We run deliveries inside our car-free residential district, and I want our own robotics team to build the fleet: a wheeled sidewalk delivery robot that takes orders from the shops to people's doors. We'd build and look after about 12 a year. Each carries one order of up to 10 kg, in a bag of 280 x 360 x 300 mm. It should do 6 km/h and run 5.5 hours on a charge. The docks are already in: 43 V, 4 A, two contacts side by side, 40 mm apart and 195 mm above the ground.

The gates leave 750 mm, and our lifts have room for 900 mm of length. Keep the body's top under 800 mm so people can reach in, but have something stand above 1.1 m so that it shows over the hedges. Two of us must be able to lift it empty, so 55 kg at most. It has to climb our 100 mm kerbs, roll off a 150 mm one with a full load, turn round on a 1.5 m path, and stay parked on a 1 in 10 ramp with the power off. It works in heavy rain and in sun at 45 °C. A remote operator needs to see all round it.

The load stays locked until the customer is there, then it opens by itself. A 200 N pull mustn't open it, and it has to back off if it closes on a hand. Anyone should be able to stop the robot with one push. With a dead battery we still need to get the order out and push the robot home. We have a small workshop with machine tools, welding and printers, and the usual suppliers for castings, mouldings, sheet metal, plastics, extrusions, circuit boards and coatings.

---

**1. What the district asks of the running gear**

I add up 46 kg empty: wheels 9.3, legs 11.0, differential 0.85, lid 2.0, battery 3.8, the rest 19.0. My own budget is 40 kg, and this sum exceeds it. With 10 kg aboard I use 56 kg, or 549 N: 92 N a wheel on six wheels.

- Ramp: 549 x 0.1 = 55 N, or 5.5 N m at a 100 mm wheel radius, shared by six motors.
- Drop off a 150 mm kerb: I take 2 kN on each rear wheel, about seven times the robot's weight on the pair.

**2. Six wheels, because the kerb is as high as the axle**

A 200 mm wheel meets a 100 mm kerb at axle height, so it must climb by grip alone. At friction 0.8:

- Four wheels: when the rear pair meets the kerb, the front pair pushes 0.8 x 0.5 = 0.40 of the weight. The rear pair's grip is then 0.32, and it carries 0.50. It stays down.
- Six wheels: two pairs push 0.53. The third grips with 0.43 and carries 0.33. On this simple sum it climbs.

Four 300 mm wheels would meet the kerb below the axle, but to use the same grip each motor would need 137 x 0.8 x 0.15 = 16.5 N m. Six small wheels need 92 x 0.8 x 0.1 = 7.4 N m to push, and 92 x 0.1 = 9.2 N m to lift the one that climbs.

**3. Skid steering, because steered wheels don't fit the gate**

A 200 x 54 tyre turned by 45° reaches 80 mm either side of its centre. On the 590 mm track that makes 750 mm, the full width of the gates. Fixed wheels make 652 mm.

**4. Legs that share the load without soft springs**

Sprung arms lose. To keep the load change to 46 N over 100 mm, a spring may have 0.46 N/mm, and would sag 200 mm under the robot.

- Each side has a two-wheel bogie in front and a trailing rocker with one wheel behind. A differential ties the rockers, so the body stands on three points.
- Both legs swing ±35°. With one rocker up and the other down, the rear wheels can stand 75.7 + 27.6 = 103 mm apart in height, enough for the kerb.
- The pivots are 233 mm up. In a spot turn a rear wheel can push with all its grip, 0.8 x 92 = 74 N, which is 17 N m about its pivot, against 92 x 0.09 = 8 N m from the weight. Free legs would fold. A spring-centred strut therefore holds the differential square, and a valve locks it for tight turns only.
- Unlocked, the strut gives at 40 N, which is a difference of about 21 N between the rear wheels. Ordinary ground works the legs.

**5. The drop, followed through the linkage**

- Rocker: 2 kN x 90 mm = 180 N m. On a 68 mm crank that is 2.65 kN a link.
- Cross beam, 7075-T6, 28.6 x 15.9: 5.3 kN at the middle of a 322 mm span gives 426 N m, or 213 MPa beside the 12 mm hole. Yield is 503.
- Differential bar, 6.35 mm 42CrMo4: 2.65 kN x 123 mm gives 260 MPa in bending at the bush. The links push 11 mm below the bar's mid-plane and twist it too. I estimate 390 MPa in all, to be tested.
- Pivots: all four use the same cartridge, with two 6005 bearings 61 mm apart. The wheel overhangs the outer one by 88 mm, so that bearing takes 2 x 149 / 61 = 4.9 kN, or 5.0 with its share of the link's force. Its static rating is about 6.5 kN.
- The shaft is 7075. Its square has only 2 mm of wall over the 17 mm cable bore. I estimate 375 MPa there, to be tested.
- Axle: 2 kN x 45 mm is 90 N m at the leg. Without the nut's clamp, its 12 mm stem with a 7 mm bore would see 600 MPa. The preload must be worked out.

**6. Hub motors that can be pushed home**

At 6 km/h the wheel turns at 159 rpm, slow enough for a direct-drive outer rotor of 3 N m rated and 10 N m peak. A gearmotor would be smaller, but its gears would drag when the robot is pushed. The ramp asks 0.9 N m of each motor.

The front and rear wheels have 8 N m spring-applied brakes: 32 N m against the ramp's 5.5, and 16 if only the lower pair grips. A screw in each braked drum uncouples the disc.

**7. Order above, battery below**

Beside the bay, even stood on edge, the 80 mm thick pack would widen the robot to 732 mm and leave 9 mm a side in the gates. So battery, controllers and computer sit on the floor plate, under a deck at 332 mm. The bay above is 340 x 410 x 340 mm, and 316 mm wide between its two lifting grips. The 36 V, 500 Wh pack covers 80 W x 5.5 h = 440 Wh.

**8. A lid that opens itself and lets go**

A hinge motor would have to fit in the 25 mm under the roof. A linear actuator has room below. It pushes 300 N on a lever of at least 36 mm, or 10.9 N m. The lid needs about 2 kg x 9.81 x 0.3 m = 5.9 N m.

It closes with 100 N until its current limit trips. Safety edges under both sides reopen it at 10 N. A servo turns the latch claw, whose throat is an arc about its own pivot, so a pull cannot turn it open. A keyed wire release under the belly works without power.

**9. Rain is led away, not sealed out**

The plate under the lid is a tray with dams round its openings and two drain pipes through the floor. Cooling air enters through filters and potted fans behind the rear grille, and leaves through the chin. Boards must still be lacquered. The hull is vented.

ASA panels sit on 7 mm holes under M5 screws. A 560 mm panel warmed by 40 °C outgrows the aluminium by about 1.6 mm, 0.8 each way, and the holes give 1 mm.

**10. Cables and the stop chain**

Each 6 mm motor lead runs through its axle, under a leg cover and through the pivot shaft, so it bends little as the leg swings. A single stop button on the nose would serve the front only, so a second one sits in the rear belt, 520 mm up. Both buttons and a watchdog lie in series with the coils of the contactor and both relays. Any one of them cuts the drives, lid and latch, and drops the brakes.

**Making a dozen a year**

- Curved shells: vacuum-formed ASA, with black PC for the camera band. Steel moulds make no sense for 12 sets. Forming needs draft and an even 2 mm sheet.
- Nearly flat panels: laser-cut, some bent hot.
- Shell brackets, ducts and leg covers: printed PA12.
- Legs: milled 6061. Hubs and housings: turned, then milled.
- Frame: laser-cut plate, T-slot rails and sawn bar, with threads and dowel holes made in jigs.
- Bought: motors, brakes, tyres, bearings, controllers, battery, computer, actuator, strut, cameras and sensors.

**Assembly and service**

1. Power board and release lock onto the floor; then rails, side plates and posts.
2. Pivot cartridges, built on the bench.
3. Bulkheads, controllers, fans, dock contacts and tub panels.
4. Computer, router and hinge pylons.
5. Legs with their motors, screwed on from outside.
6. Battery, differential and deck.
7. Belt, actuator, then the head with cameras and latch.
8. Drain pipes, liner, lid, roof and mast.

A leg comes off outward by four screws; its motor plugs, which lie under its covers, must be parted to free it. The liner lifts out for washing.

**Check against the brief**

- 10 kg and the bag: met; 316 x 410 x 340 mm at the tightest place.
- 6 km/h: met; at 10 N m for 15 A, 159 rpm takes about 11 of 36 V. 5.5 h: not shown; by night 83 W take 457 of 500 Wh, which leaves little for ageing. The draw is to be tested, and may call for a larger pack.
- Dock: contacts as asked, 40 mm apart at 195 mm. The front wheels reach 21 mm further forward, so the docks must stand out between them; the district has yet to say whether they do.
- Width 652 of 750, length 805 of 900 on level ground, body top about 713 of 800 with its screws, flag 1,268 mm for 1,100: met.
- Mass: 46 of 55 kg by addition, met; to be weighed.
- 100 mm kerb: leg travel (103 mm), grip and motor torque (9.2 of 10 N m) only just suffice on paper; to be tested. Wet paving often lacks the friction of 0.71 that the grip sum needs: missed there. That takes larger wheels, or a slanting climb still to be worked out.
- 150 mm drop: the linkage is sized for both rear wheels landing together. The belly is at 140 mm and may scrape, and neither the 2 kN nor the landing of the bogies is worked out here; both must be before release. To be tested.
- Turning on 1.5 m: the corners sweep about 1.07 m, so there is room. The wheels need 52 N each on average, close to the 55 N at which a bogie starts to lift a wheel. The middle motors may reach their peak, and on very grippy paving they may stall. There the robot must turn on the move, in arcs of at most 0.29 m radius; if those stall it too, the middle motors must be stronger. To be tested.
- Ramp with power off: met.
- Rain and 45 °C: to be tested.
- View all round: six cameras and eight ultrasonic sensors; blind spots to be tested.
- Opening by itself: met on torque, 10.9 against 5.9 N m; how it recognises the customer is still to be worked out.
- 200 N pull on the lid: to be tested.
- Backing off a hand: edges guard the sides; the rear edge relies on the current limit. To be tested.
- One-push stop: met; one button on the nose and one in the rear belt, in series.
- Dead battery: met by the keyed release and the brake screws.

Still open: with the strut locked, a wheel may lift on twisted ground. How much twist a tight turn stands must be worked out.

One thing I don't accept: an 80 N push on the open lid puts 80 x 599 / 37 = 1.3 kN into an actuator stop rated for 1.5 kN, and the hinge screws begin to yield not far above that. A customer who leans on the lid could break it: missed. Before release the open lid needs a strap on each side, fastened far enough from the hinge to spare both hinge and actuator. Still to be worked out are the straps' anchors in lid and top ring, and a fold that fits the 8 mm between the two when shut, clear of gasket and safety edges. Whether the hinge then holds, and the straps fold as they should, is to be tested. So is whether the robot stays upright: empty, it has 150 N on its rear wheels, 465 mm behind the bogie pivots, and the lid's edge stands 1,063 mm above those pivots, so 150 x 465 / 1,063 = 66 N there already lifts the rear wheels. So the bogies need a lock while the lid is open, or the lid must yield below that push. The model doesn't yet have the lid straps.

design.py (build123d, millimetres) builds the pieces and their assembly, and ends with product, the parts list, where each made piece names the folder of its shop programs. Its other words: bodies: what moves as one, the first standing still; joins: how the copies of a body hold; joints: a tree, each at 0 in the pose drawn; stops: copies that meet at the end of a range; loops: pins that close a linkage; rolls: how it runs on the floor; springs: their two ends; cables: drawn only; order: each copy with the way it comes from, and how far; show: about six seconds of the product at work; along: threaded on before the wire is fixed; window: a spring in windows of both bodies; carries: the load of its use; yearly: how many are made in a year; spec: the ratings, loads, sizes and flows of such a product; drives: what moves each axis; tools: tool points with their payload. Part 1 of 5:

FILE: design.py
"""Six-wheeled sidewalk delivery robot: x to the right, y forward, z up; the tail lamps look toward -y.

Each side has a trailing rocker with one wheel and a bogie with two, all on the same pivot cartridge. A differential
ties the rockers. Every wheel is a direct-drive hub motor, and the robot steers by skidding. Light springs centre the
differential and the bogies, so the legs follow the ground; the differential's strut locks against the thrust of a tight turn.
"""
import math

from build123d import *


def sin(angle):
    return math.sin(math.radians(angle))


def cos(angle):
    return math.cos(math.radians(angle))


def tan(angle):
    return math.tan(math.radians(angle))


def ring_of(radius, count, start=0):
    """Points evenly spaced on a circle."""
    return [(radius * cos(start + 360 * k / count), radius * sin(start + 360 * k / count)) for k in range(count)]


def pairs(x, y):
    return [(-x, y), (x, y)]


# ---------------------------------------------------------------- standards and stock
SIDES = (1, -1)  # right, left
PITCH = {3: 0.5, 4: 0.7, 5: 0.8, 6: 1.0, 8: 1.25, 10: 1.5}  # ISO 261 coarse
CORE = {3: 2.5, 4: 3.3, 5: 4.2, 6: 5.0, 8: 6.8, 10: 8.5}  # tap drills
CLEAR = {3: 3.4, 4: 4.5, 5: 5.5, 6: 6.6, 8: 9.0}  # ISO 273 medium
THIN, SHEET, THICK = 1.52, 2.28, 3.04  # aluminium sheet
LEAD_IN, TIGHT, SLIP = 0.5, 0.02, 0.03  # chamfer of seats, interference of press fits, play of sliding fits
PRINT_PLAY, STUD_D = 0.3, 4  # a side, round printed pieces; hole for a self-clinching stud M4

# ---------------------------------------------------------------- stance
WHEEL_R, TRACK = 100, 590
PIVOT_Z = 233
DROP = PIVOT_Z - WHEEL_R
ROCKER_Y, ROCKER_TRAIL = -235, 90
BOGIE_Y, BOGIE_SPAN = 140, 140
ROCKER_L, ROCKER_TURN = math.hypot(ROCKER_TRAIL, DROP), math.degrees(math.atan2(ROCKER_TRAIL, DROP))
BOGIE_L, BOGIE_TURN = math.hypot(BOGIE_SPAN, DROP), math.degrees(math.atan2(BOGIE_SPAN, DROP))
SWING = 35  # of each leg, either way

# ---------------------------------------------------------------- hub motor: z outboard from the tyre's middle
TYRE_HALF, SEAT_R, SEAT_HALF, RIM_R = 27, 65, 23, 70
CHEVRONS, CHEVRON_ANGLE, CHEVRON_W, CHEVRON_L, TREAD_DEPTH = 44, 42, 4, 21, 3
HUB_FACE, HUB_WALL, HUB_FLAT_R = 31, 2, 58
RIM_WELL_R, RIM_WELL = 61.5, (-11, 21)  # takes the rib inside the tyre
TYRE_RIB_HALF, TYRE_STRETCH = 11, 1.5  # of the bore's radius
DRUM_R, DRUM_END = 52, -40
BARREL_R = 59  # the rotor's seat
STACK_HALF, STATOR_R, SLOTS, MAGNETS = 10, 52, 18, 20
HUB_BEARING, HUB_TIGHT = (15, 32, 9), 0.02  # 6002-2RS C3 in an N7 seat, with retaining compound for the warm hub
HUB_SHIM = (15.1, 21, 0.3)  # DIN 988, picked from 0.1 to 0.5 to take up the end play
HUB_SEAL = (20, 28, 4)  # runs on the axle's sleeve
SLEEVE_FLANGE, SLEEVE_GRIP = (28, 3), 0.5  # seats the axle on the leg, and stands proud of the journal's end
INNER_BEARING_Z, OUTER_BEARING_Z = -33, 14
BOSS_R, SHELL_POCKET_R, COVER_POCKET_R, SPIGOT_BORE_R = 20, 58.5, 50, 56
SPIGOT_END, GROOVE_R, GROOVE_Z, GROOVE_W = -16, 57.45, -21, 2.65  # for an O-ring of 2 mm cord
JOURNAL_PLAY = 0.02  # f6: the inner rings stand still, and slide on by hand
COVER_SCREW_R, COVER_THREAD = 62, 8  # M3
COVER_SCREWS, JACK_SCREWS = ring_of(COVER_SCREW_R, 6), ring_of(COVER_SCREW_R, 3, 30)  # three threads jack the cover off the shell
COLLAR_D, STATOR_SEAT_D, SEAT_FLAT = 20, 18, 1
AXLE_M, AXLE_PITCH, AXLE_FLATS, AXLE_END = 12, 1.25, 10, -69.5
LEAD_D, AXLE_BORE, AXLE_BORE_L, LEAD_SLOT = 6, 7, 57.5, (-22, -2)  # way of the motor lead
AXLE_NUT = (18, 12, 26, 2.5)  # DIN 6923: across flats, height, flange, its thickness
HALL_TURNS, HALL_SENSOR, HALL_BOARD_R, COIL_HALF = (30, 90, 150), (1.5, 4, 3), (24, 51.5), 13.5  # every third slot: 120 electrical degrees
BRAKE_R, BRAKE_BACK, BRAKE_FLATS, LINING_R, BRAKE_PLAY = 42.5, -16.5, 17, (26, 39), 0.1
DISC_Z, DISC_T, DISC_NOTCHES = -33, 3, 12
DOG_SCREW, DOG, LUG_R, LUG_BLEND = (6, 12), (4, 3), 9, 8.2  # ISO 4028; drives the brake's disc, and four turns out lets the wheel run free

# ---------------------------------------------------------------- legs: z outboard from the inner face, origin on the pivot
LEG_X = 223
LEG_TOP_R, LEG_END_R, CROTCH_R = 50, 42, 20
LEG_T, LEG_END_T, LEG_END_RIM, BEVEL = 40, 27, 19, 30  # thickness at pivot and axle, rim at the axle, angle of all bevels
SCALLOP_R = 62  # room for the wheel's drum
WHEEL_Z = TRACK / 2 - LEG_X
AXLE_SHOULDER = LEG_END_T - WHEEL_Z
LEG_WALL, LEG_BOSS_R, POCKET_DEPTH, POCKET_CORNER = 3, 31.5, 15, 6
POCKETS = [(LEG_WALL, 0, POCKET_DEPTH), (14, 29, 24), (LEG_WALL, 65, 25.5), (7, 72, 28), (20, 83, 35.5)]  # inset, distance from the axles, depth
CHANNEL_W, CHANNEL_L, CHANNEL_DEPTH, CHANNEL_HUB_D = 14, 44, POCKETS[-1][2], 22  # cable way
FLANGE_D, FLANGE_T, FLANGE_DEPTH, FLANGE_SCREW_R, FLANGE_COUNTERBORE = 54, 10, 13, 21, (11, 6.5)  # M6 from outside
FLANGE_DOWEL, FLANGE_DOWEL_PROUD, AXLE_HOLE_R = (5, 12), 4.5, 2.2
PLUG, PLUG_AT = (9.5, 30), (58, 18)  # in the motor lead; it passes the axle nut, the leg and the cable bush
CAP_H, CAP_R, CAP_TIP_R, CAP_RIM, CAP_BEVEL, CAP_WALL = 21, 60, 44, 12, 10, 2
CAP_SCREWS, CAP_THREAD = pairs(22, 0), 6.5  # M3

# ---------------------------------------------------------------- pivot cartridge: z outboard from the housing's inner end
HOUSING_X, HOUSING_L, HOUSING_D = 140, 80, 54
PIVOT_BEARING, PIVOT_SEAL = (25, 47, 12), (32, 47, 7)  # 6005 and DIN 3760
PIVOT_SEAT = HOUSING_L - PIVOT_SEAL[2] - PIVOT_BEARING[2]
HOUSING_BORE, HOUSING_FLANGE_T, HOUSING_FLANGE_R = 43, 10, 9
HOUSING_FLANGE = [(38, -38), (40, 6), (55, 22), (50, 38)]  # its right half; the ears carry the stops
HOUSING_SCREWS, HOUSING_DOWELS, HOUSING_DOWEL, HOUSING_DOWEL_PROUD = ring_of(40, 4, 45), ring_of(33, 2), (6, 12), 5  # M8
SHAFT_END, SHAFT_BORE, SHAFT_FLATS, SHAFT_PITCH, SHAFT_THREAD_L = -20, 17, 21, 1.5, 12  # a square for the lever, and M25 x 1.5 for a KM5 locknut
SHAFT_FACE = LEG_X + FLANGE_DEPTH - HOUSING_X
SPACER_D, SPACER_BORE, SHIM_T = 30.5, 25.3, 1.9
LEVER_T, LEVER_L, LEVER_HUB_R, LEVER_TIP_R, LEVER_HOLE_R = 7.94, 68, 20, 9, 3
LEVER_Z = -SHIM_T - LEVER_T
STOP_R, BUFFER_R, STOP_D, STOP_PIN_D, STOP_PIN_L, STOP_THREAD = 50, 10, 18, 12, 12, 12
STOP_TURN = SWING + math.degrees(math.asin((LEVER_TIP_R + BUFFER_R) / STOP_R))
STOPS = pairs(STOP_R * sin(STOP_TURN), STOP_R * cos(STOP_TURN))
# A bogie's spring has crossed legs astride a pin in the lever and a pin in the frame: 2 N m of preload, 12 N m at the stops.
SPRING_WIRE, SPRING_R, SPRING_PITCH, SPRING_TURNS, SPRING_BEND_R, SPRING_REACH, SPRING_Z, SPRING_PRELOAD = 5, 31.5, 5.5, 2, 12, 72, 5, 8
LEVER_PIN, FRAME_PIN, FRAME_PIN_R = (8, 30), (8, 40), 64

# ---------------------------------------------------------------- differential
# It bears a laden drop of both rear wheels off a 150 mm kerb: 2 kN a wheel, 180 N m a rocker, 2.7 kN a link.
BALL_W, WASHER_T, ROD_END_L = 12, 1.6, 36  # rod end M8, ISO 12240-4 series K
LINK_X, LINK_Z, BAR_Y = HOUSING_X + LEVER_Z - WASHER_T - BALL_W / 2, PIVOT_Z + LEVER_L, -135
BAR_T, BAR_HUB_R, BAR_TIP_R, BAR_Z = 6.35, 18, 8, LINK_Z + BALL_W / 2 + WASHER_T
BAR_PIN_D, BAR_PIN_L, BUSH_D, BUSH_FLANGE_D, BUSH_L, BUSH_NOSE = 12, 35, 16, 20, 18.9, 1.5  # shoulder bolt ISO 7379, right through the beam
BAR_PIN_HEAD, BAR_PIN_THREAD, BAR_WASHER, BAR_PLAY = (18, 9), 16, (10.5, 20, 2), 0.1
BUSH_TOP = BAR_Z + BAR_T + BUSH_NOSE
# The strut gives as soon as the loads on the rear wheels differ by 21 N. Its valve is shut only for a tight turn, which asks up to 700 N of it.
STRUT_X, STRUT_Y, STRUT_EYE, STRUT_PIN_D, STRUT_TUBE, STRUT_ROD_D, STRUT_STROKE = 92, 68, (16, 10), 8, (22, 30, 150), 8, 32
VALVE_D, VALVE_REACH, VALVE_Z = 16, 36, 45  # the strut's solenoid valve hangs under its tube
STRUT_PIN_THREAD, ANCHOR_PIN_THREAD, STRUT_PLAY = 6, 11, 0.3  # M6, in the bar and in the cleat; the eyes are narrower than the pins' shoulders

# ---------------------------------------------------------------- frame
FRAME_X, FRAME_Y, FLOOR_Z, FLOOR_INSET = 172, 300, 144, 31.6
FLOOR_TOP = FLOOR_Z + SHEET
RAIL = 30  # T-slot profile 30 x 30, slot 8
RAIL_X, RAIL_Z, RAIL_THREAD = FRAME_X - RAIL / 2, FLOOR_TOP + RAIL / 2, 18
RAIL_SLOT = [(4.1, 15), (4.1, 12.8), (8.25, 12.8), (8.25, 9.6), (4.6, 5.9)]
RAIL_VOID, RAIL_VOID_AT = 4, 11.5
PLATE_T, PLATE_CHORD, PLATE_WAIST, PILLAR_FOOT, PILLAR_SCREW = 6.35, 30, 16, 32, 22  # a pillar at each pivot, from the rail up to a tie bar
PILLAR = [(PILLAR_FOOT, -57), (41, -30), (52, 26), (42, 42)]  # its half width, by height over the pivot
PLATE_X, PLATE_WAIST_Y = FRAME_X + PLATE_T, (-108, 2)
FLOOR_SCREWS_Y, PLATE_SCREWS_Y = (ROCKER_Y, -40, BOGIE_Y, 270), [y + s * PILLAR_SCREW for y in (ROCKER_Y, BOGIE_Y) for s in SIDES]
FLOOR_DRAINS, DRAIN_D = [p for y in (-285, 285) for p in pairs(134, y)], 6
BEAM_W, BEAM_H, BEAM_HALF, BEAM_THREAD, BEAM_COUNTERBORE = 28.575, 15.875, FRAME_X - 0.5, 15, (11, 6.4)
BEAM_Z = BUSH_TOP + BAR_PLAY + BEAM_H / 2
BEAM_HOLES, BEAM_HOLE_D = [p for k in range(1, 6) for p in pairs(26.5 * k, 0)], 14  # along its neutral plane
CLEAT_L, CLEAT_W, CLEAT_SCREW = 36, 22.225, 12  # the differential lifts off two cleats, and a third anchors its strut
CLEAT_X, CLEATS = FRAME_X - CLEAT_W / 2, [(BAR_Y, BEAM_Z - BEAM_H), (STRUT_Y, BAR_Z - STRUT_EYE[1] - BEAM_H / 2)]
DECK_Z, DECK_Y, DECK_SCREW_X = BEAM_Z + BEAM_H / 2, (-276, 212), 120  # it roofs the power board
POST, POST_FOOT, POST_THREAD = 12.7, 286, 12
POST_X, POST_Y = FRAME_X - POST / 2, FRAME_Y - POST / 2
TIES_Y, TIE_Z = (-258, 155), DECK_Z - POST / 2
POST_PLATE_Z, POST_WALL_Z, POST_BRACKET_Z = (296, 324), (310, 465), 500
REAR_WALL_TOP, FRONT_WALL_TOP = 340, 482
DECK_WINDOWS = [*((x, y, 84, h) for x in (-114, 114) for y, h in ((-202, 88), (-66, 96), (58, 120))), (0, -208, 110, 96), (0, 74, 110, 88)]

# ---------------------------------------------------------------- skin
HALF_W, HALF_L, CROWN_R, CORNER_DEPTH, WALL = 220, 355, 1200, 80, 2
CORNER_Y = HALF_L - CORNER_DEPTH
SIDE_Y, SEAM_Y = 280, 281  # ends of the side panels and of the end caps
RAKE = 5  # the lines of the rear face run downhill toward the front
SEAM_DROP = (HALF_L - SEAM_Y) * tan(RAKE)
BELLY, BELLY_TOP, BELLY_INSET = 140, 166, 33
GROOVE, GROOVE_DEPTH = (351, 359, 365), (3.5, 1.5)  # in the rear face, and where it meets the side seams
SHOULDER, RECESS, RECESS_INSET, TUB_TOP = 432, 447, 8, 472
BELT_FOOT, BELT_TOP, BELT_BEVEL, BELT_INSET, NOSE_TOP = 464, 585, 18, 2.8, 546
BELT_KNEE, BELT_TOE, PANEL_GAP = (215, 385), (255, 275.5), 1.5
WELL_Y, WELL_TOP, WELL_DEPTH = -100, 248, 24  # room for the bogie's swing
WELL_FOOT = BELLY + (BELLY_TOP - BELLY) * (1 - WELL_DEPTH / BELLY_INSET)
BAND_TOP, BAND_INSET, BAND_LEAN, BAND_LAP = 685.5, 10.3, 1.75, 8
BEAD_H, BEAD_BITE = 4, 0.2  # sealant in the lap of band and belt
SEAL_LAP, SEAL_WEB, SEAL_FIN, SEAL_INSET = 6, 1.2, 2, 0.5  # T profile in the lying seam of tub and belt
PORT_SEAL_T, PORT_GAP = 6, 4  # foam sleeve round each pivot housing, and the room that the tub leaves it
LID_FOOT, LID_TOP = 687, 710
GRILLE_D, GRILLE_PITCH, GRILLE_Z, GRILLE_ROWS, GRILLE_COLUMNS = 3, (7, 6), 256, 23, 41
GRILLE_PANEL, GRILLE_GAP = (294, 146, 5), 0.3  # perforated flat, then let flush into the tub
BACKING_T, BACKING_LAP, DUCT_GAP = 3, 8, 2  # closed-cell foam behind the grille, and the room that the ducts leave it
VENT_D, VENT_PITCH, VENT_Z, VENT_ROWS, VENT_COLUMNS = 4, (10, 8), 244, 5, 17  # air outlet in the chin
NOTCH_TOP, NOTCH_FOOT, NOTCH_Z, NOTCH_DEPTH = 92, 74, 669, 14
CAMERA_Z, CAMERA_TURN, WINDOW, WINDOW_R = 646, 57, 17, 4
CAMERA, CAMERA_L, CAMERA_INSET, CAMERA_NOSE = 22, 20, 15.5, 6.3
CARRIER_FOOT, CARRIER_INSET, CARRIER_END, CARRIER_SCREW_R = 630, 29, 262, 49
END_CARRIER_HALF, END_CARRIER_Y, END_CARRIER_SCREWS = 54, 317, pairs(35, -323)
PILOT = {2.9: 2.5, 4.2: 3.5}  # for tapping screws in printed plastics
LAMP_X, LAMP_TIP, LAMP_Y, LAMP_Z, LAMP_INSET = 100, 16, -298, (445, 463), 2.5
LAMP_PORT_X, LAMP_PORT_Z, LAMP_PORT, LAMP_BACK = 145, 453.2, (62, 10.4), -318
LAMP_GLUE, LAMP_PLAY = 0.6, 0.2  # bond lines behind the lens and round its stem
LAMP_BOARD, LAMP_SCREWS, BOARD_T = (66, 24), pairs(25, 0), 1.6
SONAR_D, REAR_SONARS = 16, pairs(92, 398)
NOSE_SONARS, SIDE_SONARS = [(x, 400) for x in (-135, -45, 45, 135)], [(90, 360)]
HEADLIGHTS, HEADLIGHT, STOP_BUTTON_Z, KEY_SWITCH_Z, BUTTON_D = pairs(100, 325), (70, 20), 490, 445, 22
BUTTON_HOLE = (22.3, 3.2, 24.1)  # IEC 60947-5-1: diameter, width of the keyway, height over it
REAR_STOP_Z = 520  # the second stop button, in the rear belt; its nut clears the belt's seal
BOSS_D, BOSS_FOOT_D, END_BOSS_X, REAR_BOSS_Z, CHIN_BOSS_Z = 13, 26, 110, (181, 330), (186, 250)
SIDE_BOSSES, BRACKET_H, INSERT = [(-185, 190), (-168, 312), (20, 312), (205, 312)], 22, (6, 8)  # M5 inserts
BELT_BOSS = (265, 312)
SHELL_HOLE_D = 7  # under flanged M5 screws: a millimetre each way, for bonding and for heat

# Rows of the shells: height at the rear face, rake, inset of the ends, inset of the sides.
TUB_ROWS = [(BELLY, 0, BELLY_INSET, BELLY_INSET), (BELLY_TOP, 0, 0, 0), (GROOVE[0], RAKE, 0, 0), (GROOVE[1], RAKE, *GROOVE_DEPTH), (GROOVE[2], RAKE, 0, 0),
            (SHOULDER, RAKE, 0, 0), (RECESS, RAKE, RECESS_INSET, RECESS_INSET), (TUB_TOP, 0, RECESS_INSET, RECESS_INSET)]
FLANK_ROWS = [*TUB_ROWS[:2], (SHOULDER - SEAM_DROP, 0, 0, 0), (RECESS - SEAM_DROP, 0, RECESS_INSET, RECESS_INSET), TUB_ROWS[-1]]
CHIN_ROWS = [TUB_ROWS[0], (WELL_FOOT, 0, WELL_DEPTH, WELL_DEPTH), (BELLY_TOP, 0, 0, WELL_DEPTH), (WELL_TOP, 0, 0, WELL_DEPTH), (WELL_TOP + WELL_DEPTH, 0, 0, 0), (BELT_TOE[1] - PANEL_GAP, 0, 0, 0)]
BELT_ROWS = [(BELT_FOOT, RAKE, 0, 0), (BELT_TOP - BELT_BEVEL, RAKE, 0, 0), (BELT_TOP, RAKE, BELT_INSET, BELT_INSET)]
NOSE_ROWS = [(BELT_TOE[1], 0, 0, 0), (NOSE_TOP - BELT_BEVEL, 0, 0, 0), (NOSE_TOP, 0, BELT_INSET, BELT_INSET)]
LID_ROWS = [(z, 0, inset, inset) for z, inset in ((LID_FOOT, 10), (691, 10.5), (705, 23), (708.5, 28.5), (LID_TOP, 36))]


def band_inset(z):
    return BAND_INSET - (BAND_TOP - z) * tan(BAND_LEAN)


def band_rows(foot):
    return [(z, 0, band_inset(z), band_inset(z)) for z in (foot, BAND_TOP)]


REAR_BAND_FOOT, FRONT_BAND_FOOT = BELT_TOP - SEAM_DROP - BAND_LAP, NOSE_TOP - BAND_LAP

# ---------------------------------------------------------------- lid, latch and liner
RING_TOP, RING_INSET = 683, 12.9
RING_Z = RING_TOP - SHEET
HINGE_Y, HINGE_Z, LID_OPEN = 254, 699, 85
LIP_EDGE, LIP_W, LIP_GRIP, ROOF_EDGE = HINGE_Y - 28, 12, (5, 1.2), HINGE_Y - 26  # a soft lip, so that the hard edges stay a finger apart
LID_EDGE = LIP_EDGE - LIP_W
GUTTER_HALF, GUTTER_Y, GUTTER_DEPTH, GUTTER_WALL, GUTTER_FLANGE, GUTTER_GAP = 146, (LIP_EDGE - 3, ROOF_EDGE + 5), 5, 1.2, 6.5, 0.8  # under the seam of lid and roof
ROOF_SLIDE, RING_DRAINS = 3.5, pairs(GUTTER_HALF + 4, ROOF_EDGE)
PIPE, PIPE_OUTLETS, PIPE_FOOT = (8, 10), pairs(133, ROOF_EDGE), BELLY + 1  # from the top ring down through the floor
HATCH_Y, ARM_SLOT, DAM, DAM_INSET = (ROOF_EDGE + 1, 258), ((83, 118), 192), (5, 4), 25  # the hatch lies under the roof, inside a dam
ARM_X, ARM_T, ARM_HUB_R, ARM_LEG, ARM_NECK, ARM_TONGUE, ARM_SCREWS = 110, 12.7, 8, (-1, 11), (35, 48), (86, 12.4), (-69, -58)  # the tongue plugs into a spar
ARM_PIN, ARM_PIN_R = (50 * -cos(60), 50 * -sin(60)), 8
HINGE_PIN, FLOATING_PIN_L, HINGE_BUSH_D, HINGE_BUSH_FLANGE = (8, 14), 16, 10, 1  # shoulder screws ISO 7379; the right hinge locates the lid, the left one floats
HINGE_PIN_M, HINGE_PIN_THREAD, HINGE_PIN_HEAD, HINGE_FLANGE_D = 6, 11, (13, 5.5), 15
PYLON_T, PYLON_FOOT, PYLON_HEAD, PYLON_SHOULDER, PYLON_THREAD = 9.53, (268, 428, 483), (244, 272), 292, 9  # ties the hinge to the actuator's foot
PYLON_FACE = ARM_X + ARM_T / 2 + HINGE_BUSH_FLANGE
PYLON_WINDOW = ((271, 508), (264, 590), 12)  # its ends and width
PYLON_X, PYLON_WALL_Z, PYLON_RING_Y, PYLON_ROOF_Y = PYLON_FACE + PYLON_T / 2, (435, 474), 285, 266
EYE_W, EYE_D, ACTUATOR_Z, ACTUATOR_D, ACTUATOR_ROD_D, ACTUATOR_TUBE = 13.7, 14, 470, 28, 12, (14, 160)
ACTUATOR_X, ACTUATOR_Y = ARM_X - ARM_T / 2 - EYE_W / 2, 285
FOOT_BLOCK, FOOT_BLOCK_Z, FOOT_SCREWS = (25.4, 38.1, ARM_T + HINGE_BUSH_FLANGE), 461, [(279, 447), (279, 459)]
ACTUATOR_REACH = (HINGE_Y + ARM_PIN[0] - ACTUATOR_Y, HINGE_Z + ARM_PIN[1] - ACTUATOR_Z)
ACTUATOR_L, ACTUATOR_STROKE = math.hypot(*ACTUATOR_REACH), 75
ACTUATOR_OPEN_L = (Vector(HINGE_Y - ACTUATOR_Y, HINGE_Z - ACTUATOR_Z) + Vector(ARM_PIN).rotate(Axis.Z, -LID_OPEN)).length
ACTUATOR_RESERVE = ACTUATOR_STROKE - (ACTUATOR_OPEN_L - ACTUATOR_L)  # all at the shut end: the end of the stroke is the open lid's stop
LID_SHEET, LID_PLATE_INSET, CORE_INSET = 1, 15, 40
SPAR, SPAR_WALL, SPAR_Y, CROSSBAR_HALF = 15.875, 1.5, (-270, HINGE_Y - ARM_NECK[1] - 2), 102  # square tube
SPAR_FOOT = LID_TOP - WALL - SPAR
LID_PLATE_Z = SPAR_FOOT - LID_SHEET
LATCH_X, LATCH_Y, LATCH_Z, STRIKE_Z, STRIKE_PIN, CLAW_LIP, LATCH_OPEN = 72, -298, 645, 668, (5, 24), 14, 60
LID_SLIDE = CLAW_LIP + 3  # the lid is set down so far forward, and pushed back under the claw
STRIKER_W, STRIKER_T, STRIKER_FOOT, STRIKER_GAP, STRIKER_GAP_R, STRIKER_SCREW, STRIKER_THREAD = 25.4, 12.7, 661, (9, 680), 3.5, 8, 10
STRIKER_DAM, STRIKER_DAM_AT = (42, 38, 6), (-5.5, 7)  # its opening and height, and its middle from the striker
MAGNET, MAGNET_Z = (5, 2), 675  # in the striker, facing the lock sensor
CLAW_TAIL, RELEASE_AT, RELEASE_LOCK = (-17, 10), (28, -283), (16, 14, 30)  # a keyed lock under the belly pulls the claw open by a wire; thread, flats, length
CHEEK_FACE, CHEEK_FOOT, CHEEK_SCREW, CLAW_PIN = LATCH_X - STRIKER_W / 2 - 2.3, LATCH_Z - 8, 7, (6, 28)  # takes the pull on the claw off the servo
HORN_T, HORN_SCREWS, SERVO_FACE, SERVO_EAR, SERVO_DROP = 4, pairs(7, 0), 7.5, 19, 10
SERVO_SCREWS = [(x, z - SERVO_DROP) for x in (-5, 5) for z in (-24, 24)]  # standard servo, 48 x 10
NUT_BAR, NUT_BAR_OFFSET = (20, 9, 4.76), 1  # takes two servo screws, where no spanner would reach a nut
SERVO_BRACKET_W, SERVO_BRACKET_FOOT, SERVO_BRACKET_L, SERVO_BRACKET_SCREWS = 32, 603, 34, (13, 26)
BAY, BAY_Y, BAY_R, LINER_T, LINER_FLOOR_T, FOAM_T, RIM_W, RIM_T = (340, 410), -41, 25, 1, 1.5, 10, 18, 1.5
GASKET, RIM_SEAL = (7, 15, 6), (12, RIM_W, 4)  # inner and outer edge, free height; soft foam of 10 kPa over and under the rim, which the locked lid squeezes by a third
RIM_Z = RING_TOP + 2.7
SAFETY_EDGE, SAFETY_EDGE_X, SAFETY_EDGE_Y = (8, 7), 203, (-270, LIP_EDGE)  # under each side of the lid, and prouder than the band: a finger meets it first
EDGE_LEADS, EDGE_LEAD_D = pairs(SAFETY_EDGE_X, LIP_EDGE - 8), 2.5  # they leave through the bonded foot
GRIP, GRIP_Z = (80, 12, 14), RING_TOP - 12  # two ledges by which the liner is lifted out
DECK_TOP = DECK_Z + THIN

# ---------------------------------------------------------------- mast
MAST_Y, MAST_D, MAST_LEAN, MAST_L, MAST_SOCKET, MAST_OFFSET = 264, 9, 3.5, 610, 40, 13  # ahead of the open lid
MAST_TOP, MAST_BRACKET = 647, (26, 30, 46, 74)  # depth, width, height outside, height at the band
MAST_SLOPE, MAST_RIDGE = 27, 5  # its top falls toward the rear, from just before the mast
MAST_SCREWS, MAST_COUNTERBORE, MAST_SET_Z, MAST_CHAMFER = [(-9, -14), (-9, -38)], (8, 4.4), -20, 1
STAY_Y, STAY_Z, STAY_SCREWS_Z, STAY_RIB, STAY_RAIL = MAST_Y + MAST_SCREWS[0][0], (602, 645), (610, 637), 14, 8  # ties the mast to a hinge pylon
FLAG_AT, FLAG_H, FLAG_W, FLAG_T, FLAG_SLEEVE_D, FLAG_DROP, FLAG_TURN = 428, 194, 100, 4, 17, (17, 127), 10
FLAG_EYE, FLAG_EYE_D = (65, FLAG_H - 32), 6
FERRULE = (15, 8)

# ---------------------------------------------------------------- electrics
BATTERY, BATTERY_Y, STRAP_W, STRAP_SCREWS, TRAY_EAR, TRAY_LIP = (210, 150, 80), 20, 44, 12, 18, 20
STRAP_PAD, STRAP_GAP = (STRAP_W, 130, 3), 2  # foam, and the room that it is squeezed into
CONTROLLER, EAR_T, EAR_L = (50, 70, 22), 3, 12
CONTROLLERS = [(70, -250), (-70, -250), (35, 250), (100, 250), (-100, 250), (-35, 250)]
COMPUTER, COMPUTER_Y, COMPUTER_TRAY, DAMPER = (110, 110, 60), -137, (210, 116), (15, 15, 6.5)
DAMPERS = [(x, y) for x in (-95, 95) for y in (-48, 48)]
POWER_BOARD, POWER_BOARD_MIDDLE, POWER_BOARD_AT, STANDOFF_L = (210, 84), (10, 0), (-40, 160), 12
POWER_BOARD_SCREWS = [(x, y) for x in (-90, 0, 110) for y in (-37, 37)]
DRIVE_SOCKETS = [(x, 27) for x in (22, -22, 44, 66, -66, -44)]  # on the power board, one for each controller
SOCKETS = {"battery": (42, -32), "contactor": (85, 8), "coil": (86, -12), "dock": (55, 10), "computer": (-14, -33), "front": (-43.5, 10), "rear": (-46, -34)}
FUSE_AT, FUSE_PEG_D, BATTERY_SOCKET, BATTERY_SWITCH = (68, -28), 2.4, (45, 55), (75, 55)
CONTACTOR, CONTACTOR_AT = (40, 44, 45), (114, 160)
IMU, IMU_AT = (24, 24, 12), (0, -250)
ROUTER, ROUTER_AT = (74, 84, 25), (-70, 395)
FANS, FAN, FAN_PITCH = pairs(89, 256), (80, 25), 71.5
FAN_SCREWS = [p for s in SIDES for p in pairs(FAN_PITCH / 2, s * FAN_PITCH / 2)]
FAN_BORE, DUCT_WALL, DUCT_FLANGE, FILTER_T = FAN[0] - 4, 1.5, 2, 8
SPEAKER, SPEAKER_Z, SPEAKER_BORE = (40, 40, 20), 222, 35
DOCK_Z, DOCK, DOCK_CONTACTS, DOCK_SCREWS, CONTACT = 195, (76, 28), pairs(20, 0), pairs(48, 0), (16, 4, 8, 16)  # contact: head, its height, M8 shank, its length
DOCK_WALL, CONTACT_FLATS, CONTACT_NUT, TERMINAL = 10, 14, (13, 4), (4.3, 8, 0.8)  # ISO 4035; DIN 46234
DOCK_L, DOCK_EAR = HALF_L - FRAME_Y - SHEET, 4
AERIAL_Y, AERIAL_L, AERIALS_X = 290, 50, (-78, -52, 52)


def ears(size):
    """The two fixing holes of a cased unit."""
    return [(0, s * (size[1] + EAR_L) / 2) for s in (-1, 1)]


# ================================================================ shared features
UP = (Align.CENTER, Align.CENTER, Align.MIN)
DOWN = (Align.CENTER, Align.CENTER, Align.MAX)
CUT = Mode.SUBTRACT


def shape(points, plane=Plane.XY):
    """A closed outline as a sketch."""
    with BuildSketch(plane) as sketch:
        Polygon(*points, align=None)
    return sketch.sketch


def turned(profile):
    """A solid from its half section, as (radius, z)."""
    with BuildPart() as part:
        revolve(shape(profile, Plane.XZ), Axis.Z)
    return part.part


def tube(bore, outside, length, z=0):
    return turned([(bore / 2, z), (outside / 2, z), (outside / 2, z + length), (bore / 2, z + length)])


def holes(plane, points, d, depth):
    """Holes that go into the piece against the plane's normal."""
    with Locations(plane), Locations(*points):
        Cylinder(d / 2, depth, align=DOWN, mode=CUT)


def pointed_hole(plane, d, depth):
    """A blind hole that ends in the drill's point."""
    add(plane * turned([(0, 0), (d / 2, 0), (d / 2, -depth), (0, -depth - 0.3 * d)]), mode=CUT)


def tapped(plane, points, m, depth):
    """Blind threads, drilled three pitches deeper."""
    holes(plane, points, m, depth)
    holes(plane, points, CORE[m], depth + 3 * PITCH[m])


def counterbored(plane, points, m, depth, counterbore):
    holes(plane, points, CLEAR[m], depth)
    holes(plane, points, *counterbore)


def round_corners(sketch, radius, where=lambda corner: True):
    fillet([corner for corner in sketch.vertices() if where(corner)], radius)


def belt_line(top, top_r, end, end_r):
    """Two circles on the y axis and their common tangents."""
    lean = math.degrees(math.asin((top_r - end_r) / (top - end)))
    touch = [(top_r * cos(lean), top - top_r * sin(lean)), (end_r * cos(lean), end - end_r * sin(lean))]
    (ax, ay), (bx, by) = touch
    with BuildSketch() as sketch:
        with BuildLine():
            ThreePointArc((ax, ay), (0, top + top_r), (-ax, ay))
            Line((-ax, ay), (-bx, by))
            ThreePointArc((-bx, by), (0, end - end_r), (bx, by))
            Line((bx, by), (ax, ay))
        make_face()
    return sketch.sketch


def flatted(d, across, radius=0):
    """A circle with two flats, at +x and -x."""
    with BuildSketch() as sketch:
        Circle(d / 2, mode=Mode.ADD)
        Rectangle(across, 2 * d, mode=Mode.INTERSECT)
        if radius:
            fillet([corner for corner in sketch.vertices() if abs(corner.Y) > 1], radius)
    return sketch.sketch


def angle_section(points, radius, thickness):
    """The section of a bent sheet whose inside face runs through the points, turning left."""
    with BuildSketch() as sketch:
        with BuildLine():
            FilletPolyline(*points, radius=radius)
            offset(amount=thickness, side=Side.RIGHT)
        make_face()
    return sketch.sketch


# ================================================================ the body's outer form
def corner(end=0, side=0):
    """Centre x and radius of the corner between the crowned end and the flat side."""
    rest = CROWN_R - end - (HALF_W - side)
    x = ((CROWN_R - CORNER_DEPTH) ** 2 - rest ** 2) / (2 * rest)
    return x, HALF_W - side - x


def end_face(x, inset=0):
    """How far the crowned end stands from the middle of the body, at x."""
    return HALF_L - CROWN_R + math.sqrt((CROWN_R - inset) ** 2 - x ** 2)


def plan(end, side=None):
    """The body's outline from above, drawn in at the ends and at the sides."""
    side = end if side is None else side
    centre, radius = corner(end, side)
    x = centre * (CROWN_R - end) / (CROWN_R - end - radius)
    y, half = end_face(x, end), HALF_W - side
    with BuildSketch() as sketch:
        with BuildLine():
            for s in SIDES:
                RadiusArc((-s * half, -s * CORNER_Y), (-s * x, -s * y), -radius)
                RadiusArc((-s * x, -s * y), (s * x, -s * y), end - CROWN_R)
                RadiusArc((s * x, -s * y), (s * half, -s * CORNER_Y), -radius)
                Line((s * half, -s * CORNER_Y), (s * half, s * CORNER_Y))
        make_face()
    return sketch.sketch


def level(z, rake=0):
    """A plane through height z of the rear face that falls toward the front."""
    return Plane((0, HALF_L * (cos(rake) - 1), z - HALF_L * sin(rake)), (1, 0, 0), (0, sin(rake), cos(rake)))


def hull(rows, upto=None):
    """The solid through the rows; with upto, only what lies behind that y."""
    with BuildPart() as part:
        for z, rake, end, side in rows:
            with BuildSketch(level(z, rake)):
                add(plan(end, side))
                if upto is not None:
                    split(bisect_by=Plane.XZ.offset(CORNER_Y - 20), keep=Keep.TOP)
        loft(ruled=True)
        if upto is not None:
            split(bisect_by=Plane.XZ.offset(-upto), keep=Keep.TOP)
    return part.part


def inside(rows, past=1):
    """The rows of a shell's inner face, run on past both edges."""
    def moved(line):
        slopes = [(b[1] - a[1]) / (b[0] - a[0]) for a, b in zip(line, line[1:])]
        walls = [(slope, inset - slope * z + WALL * math.hypot(1, slope)) for slope, (z, inset) in zip(slopes, line)]
        creases = [(a, b) for a, b in zip(walls, walls[1:]) if abs(a[0] - b[0]) > 1e-6]
        return [(b[1] - a[1]) / (a[0] - b[0]) for a, b in creases], [walls[0], *(b for a, b in creases)]

    def inset_at(z, creases, walls):
        slope, start = walls[sum(crease < z for crease in creases)]
        return start + slope * z

    ends, sides = (moved([(row[0], row[k]) for row in rows]) for k in (2, 3))
    heights = sorted({round(z, 9) for z in (rows[0][0] - past, *ends[0], *sides[0], rows[-1][0] + past)})
    return [(z, min(rows, key=lambda row: abs(row[0] - z))[1], inset_at(z, *ends), inset_at(z, *sides)) for z in heights]


def end_cap(rows):
    """A formed shell round the rear end; the front ones are the same way round, and are turned when fitted."""
    with BuildPart() as part:
        add(hull(rows, -SEAM_Y))
        add(hull(inside(rows), 1 - SEAM_Y), mode=CUT)
    return part.part


def end_plane(y):
    """Looks toward the rear from y: u is x, v is z."""
    return Plane.XZ.offset(-y)


def camera_plane(turn=0, s=1):
    """On the body of a rear camera, looking out: the middle one, or the one in the corner of that side."""
    centre, radius = corner()
    start, reach = ((s * centre, -CORNER_Y), radius) if turn else ((0, -CORNER_Y), CORNER_DEPTH)
    out = Vector(s * sin(turn), -cos(turn), 0)
    return Plane(Vector(*start, CAMERA_Z) + out * (reach - CAMERA_INSET), Vector(0, 0, 1).cross(out), out)


def crown_plane(x, z):
    """Tangent to the rear face at x, looking out."""
    out = Vector(x, HALF_L - CROWN_R - end_face(x), 0).normalized()
    return Plane((x, -end_face(x), z), Vector(0, 0, 1).cross(out), out)


def band_plane(s, z=BAND_TOP):
    """On the outside of the band's side, looking out; u runs along the body."""
    return Plane((s * (HALF_W - band_inset(z)), 0, z), (0, s, 0), (s * cos(BAND_LEAN), 0, sin(BAND_LEAN)))


def staggered(pitch, z, rows, columns):
    return [((k - (columns - 1 - row % 2) / 2) * pitch[0], z + (row - (rows - 1) / 2) * pitch[1]) for row in range(rows) for k in range(columns - row % 2)]


# ================================================================ shells
GRILLE = staggered(GRILLE_PITCH, GRILLE_Z, GRILLE_ROWS, GRILLE_COLUMNS)
VENTS = staggered(VENT_PITCH, VENT_Z, VENT_ROWS, VENT_COLUMNS)
LAMP_PORTS = pairs(LAMP_PORT_X, LAMP_PORT_Z)


def grille_outline(grow=0):
    width, height, radius = GRILLE_PANEL
    with BuildSketch(end_plane(-HALF_L)) as sketch, Locations((0, GRILLE_Z)):
        RectangleRounded(width + 2 * grow, height + 2 * grow, radius + grow)
    return sketch.sketch


def make_rear_tub():
    with BuildPart() as part:
        add(end_cap(TUB_ROWS))
        with BuildSketch(end_plane(-HALF_L)), Locations(*LAMP_PORTS):
            SlotOverall(*LAMP_PORT)
        extrude(amount=-45, mode=CUT)
        extrude(grille_outline(GRILLE_GAP), -20, mode=CUT)
        for x, z in REAR_SONARS:
            holes(crown_plane(x, z).offset(1), [(0, 0)], SONAR_D, 6)
    return part.part


def make_grille():
    with BuildPart() as part:
        with Locations((0, CROWN_R - HALF_L, GRILLE_Z)):
            Cylinder(CROWN_R, 2 * GRILLE_PANEL[1])
            Cylinder(CROWN_R - WALL, 2 * GRILLE_PANEL[1], mode=CUT)
        extrude(grille_outline(), -20, mode=Mode.INTERSECT)
        with Locations(*(crown_plane(CROWN_R * math.sin(arc / CROWN_R), z) for arc, z in GRILLE)):
            Cylinder(GRILLE_D / 2, 4 * WALL, mode=CUT)
    return part.part


BACKING_HOLES = [(FAN_BORE, FANS), (SPEAKER_BORE, [(0, SPEAKER_Z)]), (BOSS_FOOT_D, [p for z in REAR_BOSS_Z for p in pairs(END_BOSS_X, z)])]


def make_grille_backing():
    """Closes the grille's seam, and all its holes but those before the three ducts."""
    with BuildPart() as part:
        with Locations((0, CROWN_R - HALF_L, GRILLE_Z)):
            Cylinder(CROWN_R - WALL, 2 * GRILLE_PANEL[1])
            Cylinder(CROWN_R - WALL - BACKING_T, 2 * GRILLE_PANEL[1], mode=CUT)
        extrude(grille_outline(BACKING_LAP), -20, mode=Mode.INTERSECT)
        for d, points in BACKING_HOLES:
            holes(end_plane(-HALF_L), points, d, 20)
    return part.part


def make_chin():
    with BuildPart() as part:
        add(end_cap(CHIN_ROWS))
        holes(end_plane(-HALF_L - 1), VENTS, VENT_D, 20)
        with BuildSketch(end_plane(-HALF_L - 1)), Locations((0, DOCK_Z)):
            SlotOverall(DOCK[0] + 2, DOCK[1] + 2)
        extrude(amount=-10, mode=CUT)
    return part.part


def make_rear_belt():
    with BuildPart() as part:
        add(end_cap(BELT_ROWS))
        extrude(button_holes(REAR_STOP_Z), -5, mode=CUT)
    return part.part


def button_holes(*heights):
    d, key, over = BUTTON_HOLE
    with BuildSketch(end_plane(-HALF_L)) as sketch, Locations(*((0, z) for z in heights)):
        Circle(d / 2)
        RectangleRounded(key, over - d / 2, 1.3, align=(Align.CENTER, Align.MIN))
    return sketch.sketch


def make_nose():
    with BuildPart() as part:
        add(end_cap(NOSE_ROWS))
        for x, z in NOSE_SONARS:
            holes(crown_plane(x, z).offset(1), [(0, 0)], SONAR_D, 6)
        extrude(button_holes(STOP_BUTTON_Z, KEY_SWITCH_Z), -5, mode=CUT)
        with BuildSketch(end_plane(-HALF_L)), Locations(*HEADLIGHTS):
            SlotOverall(*HEADLIGHT)
        extrude(amount=-20, mode=CUT)
    return part.part


def band_end(foot):
    """Three cameras look through it."""
    with BuildPart() as part:
        add(end_cap(band_rows(foot)))
        with BuildSketch(camera_plane(), *(camera_plane(CAMERA_TURN, s) for s in SIDES)):
            RectangleRounded(WINDOW, WINDOW, WINDOW_R)
        extrude(amount=10, mode=CUT)
    return part.part


def finger_notch():
    flare = (NOTCH_TOP - NOTCH_FOOT) / 2 / (BAND_TOP - NOTCH_Z)
    with BuildSketch() as sketch:
        Polygon(*pairs(NOTCH_FOOT / 2, NOTCH_Z), *pairs(NOTCH_TOP / 2 + 5 * flare, BAND_TOP + 5)[::-1], align=None)
        round_corners(sketch, 5, lambda v: v.Y < BAND_TOP)
    return sketch.sketch


def make_rear_band():
    with BuildPart() as part:
        add(band_end(REAR_BAND_FOOT))
        extrude(end_plane(-HALF_L) * finger_notch(), 20, dir=(0, 1, 0), mode=CUT)
    return part.part


def make_front_band():
    return band_end(FRONT_BAND_FOOT)


def band_side_outline(s):
    return [(-s * SIDE_Y, 0), (s * SIDE_Y, 0), (s * SIDE_Y, (FRONT_BAND_FOOT - BAND_TOP) / cos(BAND_LEAN)), (-s * SIDE_Y, (REAR_BAND_FOOT - BAND_TOP) / cos(BAND_LEAN))]


BAND_SCREWS = [(MAST_Y + u, (MAST_TOP - BAND_TOP) / cos(BAND_LEAN) + v) for u, v in MAST_SCREWS]


def make_band_seal():
    """A bead that fills the lap of band and belt, so that the rain runs over it."""
    top = [(-HALF_L, BELT_TOP - 0.5), (-SEAM_Y, BELT_REAR_TOP - 0.5), (SEAM_Y, NOSE_TOP - 0.5), (HALF_L, NOSE_TOP - 0.5)]
    with BuildPart() as part:
        extrude(plan(BELT_INSET + WALL - BEAD_BITE), BAND_TOP, dir=(0, 0, 1))
        add(hull(band_rows(FRONT_BAND_FOOT)), mode=CUT)
        extrude(shape([*top, *((y, z - BEAD_H) for y, z in top[::-1])], Plane.YZ), HALF_W, both=True, mode=Mode.INTERSECT)
    return part.part


def make_right_band():
    with BuildPart() as part:
        extrude(shape(band_side_outline(1)), WALL, dir=(0, 0, -1))
        holes(Plane.XY, BAND_SCREWS, 5, WALL)
    return part.part


def make_left_band():
    with BuildPart() as part:
        extrude(shape(band_side_outline(-1)), WALL, dir=(0, 0, -1))
    return part.part


BELT_REAR_FOOT, BELT_REAR_TOP = BELT_FOOT - SEAM_DROP, BELT_TOP - SEAM_DROP
BELT_FALL = math.degrees(math.atan2(BELT_REAR_TOP - NOSE_TOP, 2 * SIDE_Y))
BELT_FOLD, BELT_FOLD_R = math.degrees(math.atan2(BELT_INSET, BELT_BEVEL)), 10
BELT_CREASE_Z = (BELT_REAR_TOP + NOSE_TOP) / 2 - BELT_BEVEL

BELT_EDGE = [(-SIDE_Y, BELT_REAR_FOOT), BELT_KNEE, BELT_TOE, (SIDE_Y, BELT_TOE[1])]


def belt_side_outline():
    with BuildSketch() as sketch:
        Polygon(*BELT_EDGE, (SIDE_Y, BAND_TOP), (-SIDE_Y, BAND_TOP), align=None)
        round_corners(sketch, 30, lambda v: abs(v.X - BELT_KNEE[0]) < 1)
    return sketch.sketch


def make_right_belt():
    """Flat, with its top edge folded in; the lower edge runs downhill and drops into the nose."""
    crease = Plane((HALF_W - WALL, 0, BELT_CREASE_Z), (1, 0, 0), (0, -cos(BELT_FALL), sin(BELT_FALL)))
    with BuildPart() as part:
        extrude(crease * angle_section([(0, -BELT_TOP / 2), (0, 0), (-BELT_INSET, BELT_BEVEL)], BELT_FOLD_R, WALL), HALF_L, both=True)
        extrude(Plane.YZ * belt_side_outline(), HALF_W + 1, dir=(1, 0, 0), mode=Mode.INTERSECT)
    return part.part


def make_left_belt():
    return mirror(make_right_belt(), Plane.YZ)


def flank(wall=0, past=0):
    """The tub's right side as a solid, outside or (with wall) inside, with the well in which the bogie swings."""
    rows = inside(FLANK_ROWS, past) if wall else FLANK_ROWS
    back = HALF_W - 2 * BELLY_INSET - wall
    grow = wall * tan(22.5)
    with BuildPart() as part:
        extrude(shape([(back, rows[0][0]), *((HALF_W - row[3], row[0]) for row in rows), (back, rows[-1][0])], Plane.XZ), SIDE_Y + past, both=True)
        for rise in (0, WELL_DEPTH + 5):
            with BuildSketch(Plane.YZ.offset(HALF_W - WELL_DEPTH - wall + rise)), Locations((WELL_Y - grow - rise, WELL_TOP + grow + rise)):
                Rectangle(2 * HALF_L, WELL_TOP, align=(Align.MIN, Align.MAX))
        loft(ruled=True, mode=CUT)
    return part.part


TUB_LAP_Y = -113  # behind this the tub runs up under the belt


def over_tub(rise=0):
    """From the side, all that lies more than so far over the top edge of tub and chin."""
    fall = (BELT_REAR_FOOT - BELT_KNEE[1]) / (SIDE_Y + BELT_KNEE[0])
    rear, lap = Vector(-SIDE_Y, TUB_TOP + PANEL_GAP), Vector(TUB_LAP_Y, BELT_REAR_FOOT - fall * (SIDE_Y + TUB_LAP_Y))
    with BuildSketch() as sketch:
        Polygon((-2 * HALF_L, rear.Y), rear, lap, *BELT_EDGE[1:3], (2 * HALF_L, BELT_TOE[1]), *pairs(2 * HALF_L, BAND_TOP)[::-1], align=None)
        round_corners(sketch, 30, lambda v: abs(v.X - BELT_KNEE[0]) < 1)
        round_corners(sketch, 4, lambda v: abs(v.X - BELT_TOE[0]) < 1)
        offset(amount=PANEL_GAP - rise, kind=Kind.INTERSECTION)
    return sketch.sketch


def tub_side_outline():
    with BuildSketch() as sketch:
        Polygon((-SIDE_Y, BELLY), (SIDE_Y, BELLY), (SIDE_Y, TUB_TOP), (-SIDE_Y, TUB_TOP), align=None)
        add(over_tub(), mode=CUT)
    return sketch.sketch


PIVOTS = [(ROCKER_Y, PIVOT_Z), (BOGIE_Y, PIVOT_Z)]
PIVOT_PORT_D = HOUSING_D + 2 * PORT_GAP


def make_right_tub():
    with BuildPart() as part:
        add(flank())
        add(flank(WALL, 1), mode=CUT)
        extrude(Plane.YZ * tub_side_outline(), HALF_W + 1, dir=(1, 0, 0), mode=Mode.INTERSECT)
        holes(Plane.YZ.offset(HALF_W), PIVOTS, PIVOT_PORT_D, 2 * WELL_DEPTH)
        holes(Plane.YZ.offset(HALF_W), SIDE_SONARS, SONAR_D, WALL)
    return part.part


def make_left_tub():
    return mirror(make_right_tub(), Plane.YZ)


def make_belt_seal():
    """Runs all round. One leg is bonded inside tub and chin, the other laps up behind belt and nose, and the fin is squeezed between their edges."""
    rows = inside([*CHIN_ROWS[3:5], *FLANK_ROWS[2:]], SEAL_LAP)
    core = hull([(z, rake, end + SEAL_WEB, side + SEAL_WEB) for z, rake, end, side in rows])

    def upright(inset):
        return hull([(z, 0, inset, inset) for z in (WELL_TOP, BELT_TOP)])

    def strip(outer, inner, low, high, rear=-HALF_L):
        with BuildPart() as part:
            with BuildSketch(Plane.YZ):
                Polygon((rear, BELLY), (HALF_L, BELLY), (HALF_L, BELT_TOP), (rear, BELT_TOP), align=None)
                add(over_tub(low), mode=Mode.INTERSECT)
                add(over_tub(high), mode=CUT)
            extrude(amount=HALF_W, both=True)
            add(outer, mode=Mode.INTERSECT)
            add(inner, mode=CUT)
        return part.part

    with BuildPart() as part:
        add(strip(hull(rows), core, -SEAL_LAP, 0))
        add(strip(upright(WALL), core, 0, SEAL_FIN))
        add(strip(upright(WALL), upright(WALL + SEAL_WEB), SEAL_FIN, SEAL_FIN + SEAL_LAP))
        add(strip(upright(SEAL_INSET), upright(WALL), 0, SEAL_FIN, TUB_LAP_Y))
    return part.part


def make_port_seal():
    return tube(HOUSING_D, HOUSING_D + 2 * PORT_SEAL_T, HALF_W - PLATE_X)


def lid_room(past=1):
    """The space under the pale top."""
    rows = inside(LID_ROWS, past)[:-1]
    (z0, _, a, _), (z1, _, b, _) = LID_ROWS[-2:]
    top = rows[-1][2] + (LID_TOP - WALL - rows[-1][0]) * (b - a) / (z1 - z0)
    return hull([*rows, (LID_TOP - WALL, 0, top, top)])


def pale_top(edge, keep):
    with BuildPart() as part:
        add(hull(LID_ROWS))
        add(lid_room(), mode=CUT)
        split(bisect_by=end_plane(edge), keep=keep)
    return part.part


def make_lid_skin():
    return pale_top(LID_EDGE, Keep.TOP)


def make_lid_lip():
    """Carries the skin's section on to the roof, and laps under its edge."""
    lap, thickness = LIP_GRIP
    with BuildPart() as part:
        add(lid_room(0))
        add(Pos(0, 0, -thickness) * lid_room(2 * thickness), mode=CUT)
        split(bisect_by=end_plane(LID_EDGE - lap), keep=Keep.BOTTOM)
        split(bisect_by=end_plane(LID_EDGE + lap), keep=Keep.TOP)
        add(split(pale_top(LIP_EDGE, Keep.TOP), end_plane(LID_EDGE), Keep.BOTTOM, mode=Mode.PRIVATE))
    return part.part


ROOF_SCREWS, ROOF_WASHER, ROOF_WASHER_SQUEEZE = pairs(PYLON_X, PYLON_ROOF_Y), (4, 9, 1.5), 0.3


def make_roof():  # fixed, over the hinges and antennas
    with BuildPart() as part:
        add(pale_top(ROOF_EDGE, Keep.BOTTOM))
        holes(Plane.XY.offset(LID_TOP), ROOF_SCREWS, CLEAR[4], WALL)
    return part.part


def make_gutter():
    """Bonded under the roof's edge; it leads the rain from the lid's seam to the two drain pipes."""
    (rear, front), top, wall = GUTTER_Y, LID_TOP - WALL, GUTTER_WALL
    foot, lip, toe = top - GUTTER_DEPTH, top - GUTTER_GAP, front + GUTTER_FLANGE
    with BuildPart() as part:
        extrude(shape([(rear, lip), (rear, foot + 2), (rear + 2, foot), (front, foot), (front, top - wall), (toe, top - wall), (toe, top), (front - wall, top),
                       (front - wall, foot + wall), (rear + 2.5, foot + wall), (rear + wall, foot + 2.5), (rear + wall, lip)], Plane.YZ), GUTTER_HALF, both=True)
    return part.part


# ================================================================ what carries the shells
def boss(length):
    """A stem with an insert at z = 0 and a wide foot at z = length, which is bonded to its panel."""
    with BuildPart() as part:
        add(turned([(0, 0), (BOSS_D / 2, 0), (BOSS_D / 2, length - 14), (BOSS_FOOT_D / 2, length - 7), (BOSS_FOOT_D / 2, length), (0, length)]))
        holes(Plane.XY.reverse(), [(0, 0)], INSERT[0], INSERT[1] + 3)
    return part.part


def make_side_boss():
    return boss(HALF_W - WALL - PLATE_X)


END_BOSS = Plane((END_BOSS_X, -FRAME_Y - SHEET, 0), (1, 0, 0), (0, -1, 0))


def make_end_boss():
    with BuildPart() as part:
        add(boss(end_face(END_BOSS_X - BOSS_FOOT_D / 2, WALL) - FRAME_Y - SHEET))
        extrude(END_BOSS.to_local_coords(plan(WALL)), BOSS_FOOT_D, both=True, mode=Mode.INTERSECT)
    return part.part


def make_corner_bracket():
    """Bridges the seam between a belt side and an end cap; origin at the insert."""
    with BuildPart() as part:
        with BuildSketch(), Locations((-FRAME_X, POST_Y)):
            add(plan(WALL))
        with BuildSketch(mode=Mode.PRIVATE) as web:
            Polygon((0, -8), (14, -8), (HALF_W - FRAME_X, -30), (HALF_W - FRAME_X, 42), (HALF_W - FRAME_X - 9, 42), (14, 8), (0, 8), align=None)
        extrude(amount=BRACKET_H / 2, both=True)
        extrude(web.sketch, BRACKET_H, both=True, mode=Mode.INTERSECT)
        chamfer(part.faces().sort_by(Axis.X)[0].edges().filter_by(Axis.Y), 2)  # leads it over the post
        holes(Plane.YZ.reverse(), [(0, 0)], INSERT[0], INSERT[1] + 3)
    return part.part


def camera_seat(plane):
    with Locations(plane):
        Box(CAMERA + 2 * PRINT_PLAY, CAMERA + 2 * PRINT_PLAY, 2 * CAMERA_L, align=DOWN, mode=CUT)
        Box(WINDOW + 0.6, WINDOW + 0.6, CAMERA_L, align=UP, mode=CUT)


def behind_band():
    return hull([(z, 0, band_inset(z) + WALL / cos(BAND_LEAN), band_inset(z) + WALL / cos(BAND_LEAN)) for z in (CARRIER_FOOT, RING_Z)], -CARRIER_END)


def make_end_carrier():
    """Holds the middle camera, and is the hollow behind the finger notch."""
    neck, under = CAMERA / 2 + 4, NOTCH_Z - 4
    with BuildPart() as part:
        extrude(shape([*pairs(neck, CARRIER_FOOT), (neck, under - 6), (neck + 6, under), (END_CARRIER_HALF, under), *pairs(END_CARRIER_HALF, RING_Z)[::-1],
                       (-END_CARRIER_HALF, under), (-neck - 6, under), (-neck, under - 6)], end_plane(-END_CARRIER_Y)), CORNER_DEPTH, dir=(0, -1, 0))
        add(behind_band(), mode=Mode.INTERSECT)
        extrude(end_plane(BAND_INSET + NOTCH_DEPTH - HALF_L) * finger_notch(), CORNER_DEPTH, dir=(0, -1, 0), mode=CUT)
        camera_seat(camera_plane())
        holes(Plane.XY.offset(RING_Z), END_CARRIER_SCREWS, PILOT[4.2], 13)
    return part.part


CARRIER_SCREWS = [(corner()[0] + CARRIER_SCREW_R * sin(turn), -CORNER_Y - CARRIER_SCREW_R * cos(turn)) for turn in (42, 88)]


def make_right_carrier():
    """Holds a corner camera, and bridges the band's seam."""
    centre = corner()[0]
    with BuildPart() as part:
        add(behind_band())
        extrude(plan(CARRIER_INSET), LID_TOP, dir=(0, 0, 1), mode=CUT)
        extrude(shape([(centre, -CORNER_Y), (centre + CORNER_DEPTH * tan(32), -HALF_L), (HALF_W, -HALF_L), (HALF_W, 0), (centre, 0)]), LID_TOP, dir=(0, 0, 1), mode=Mode.INTERSECT)
        camera_seat(camera_plane(CAMERA_TURN))
        holes(Plane.XY.offset(RING_Z), CARRIER_SCREWS, PILOT[4.2], 13)
    return part.part


def make_left_carrier():
    return mirror(make_right_carrier(), Plane.YZ)


# ================================================================ tail lamps
LAMP = Plane((LAMP_PORT_X, LAMP_BACK, LAMP_PORT_Z), (1, 0, 0), (0, -1, 0))
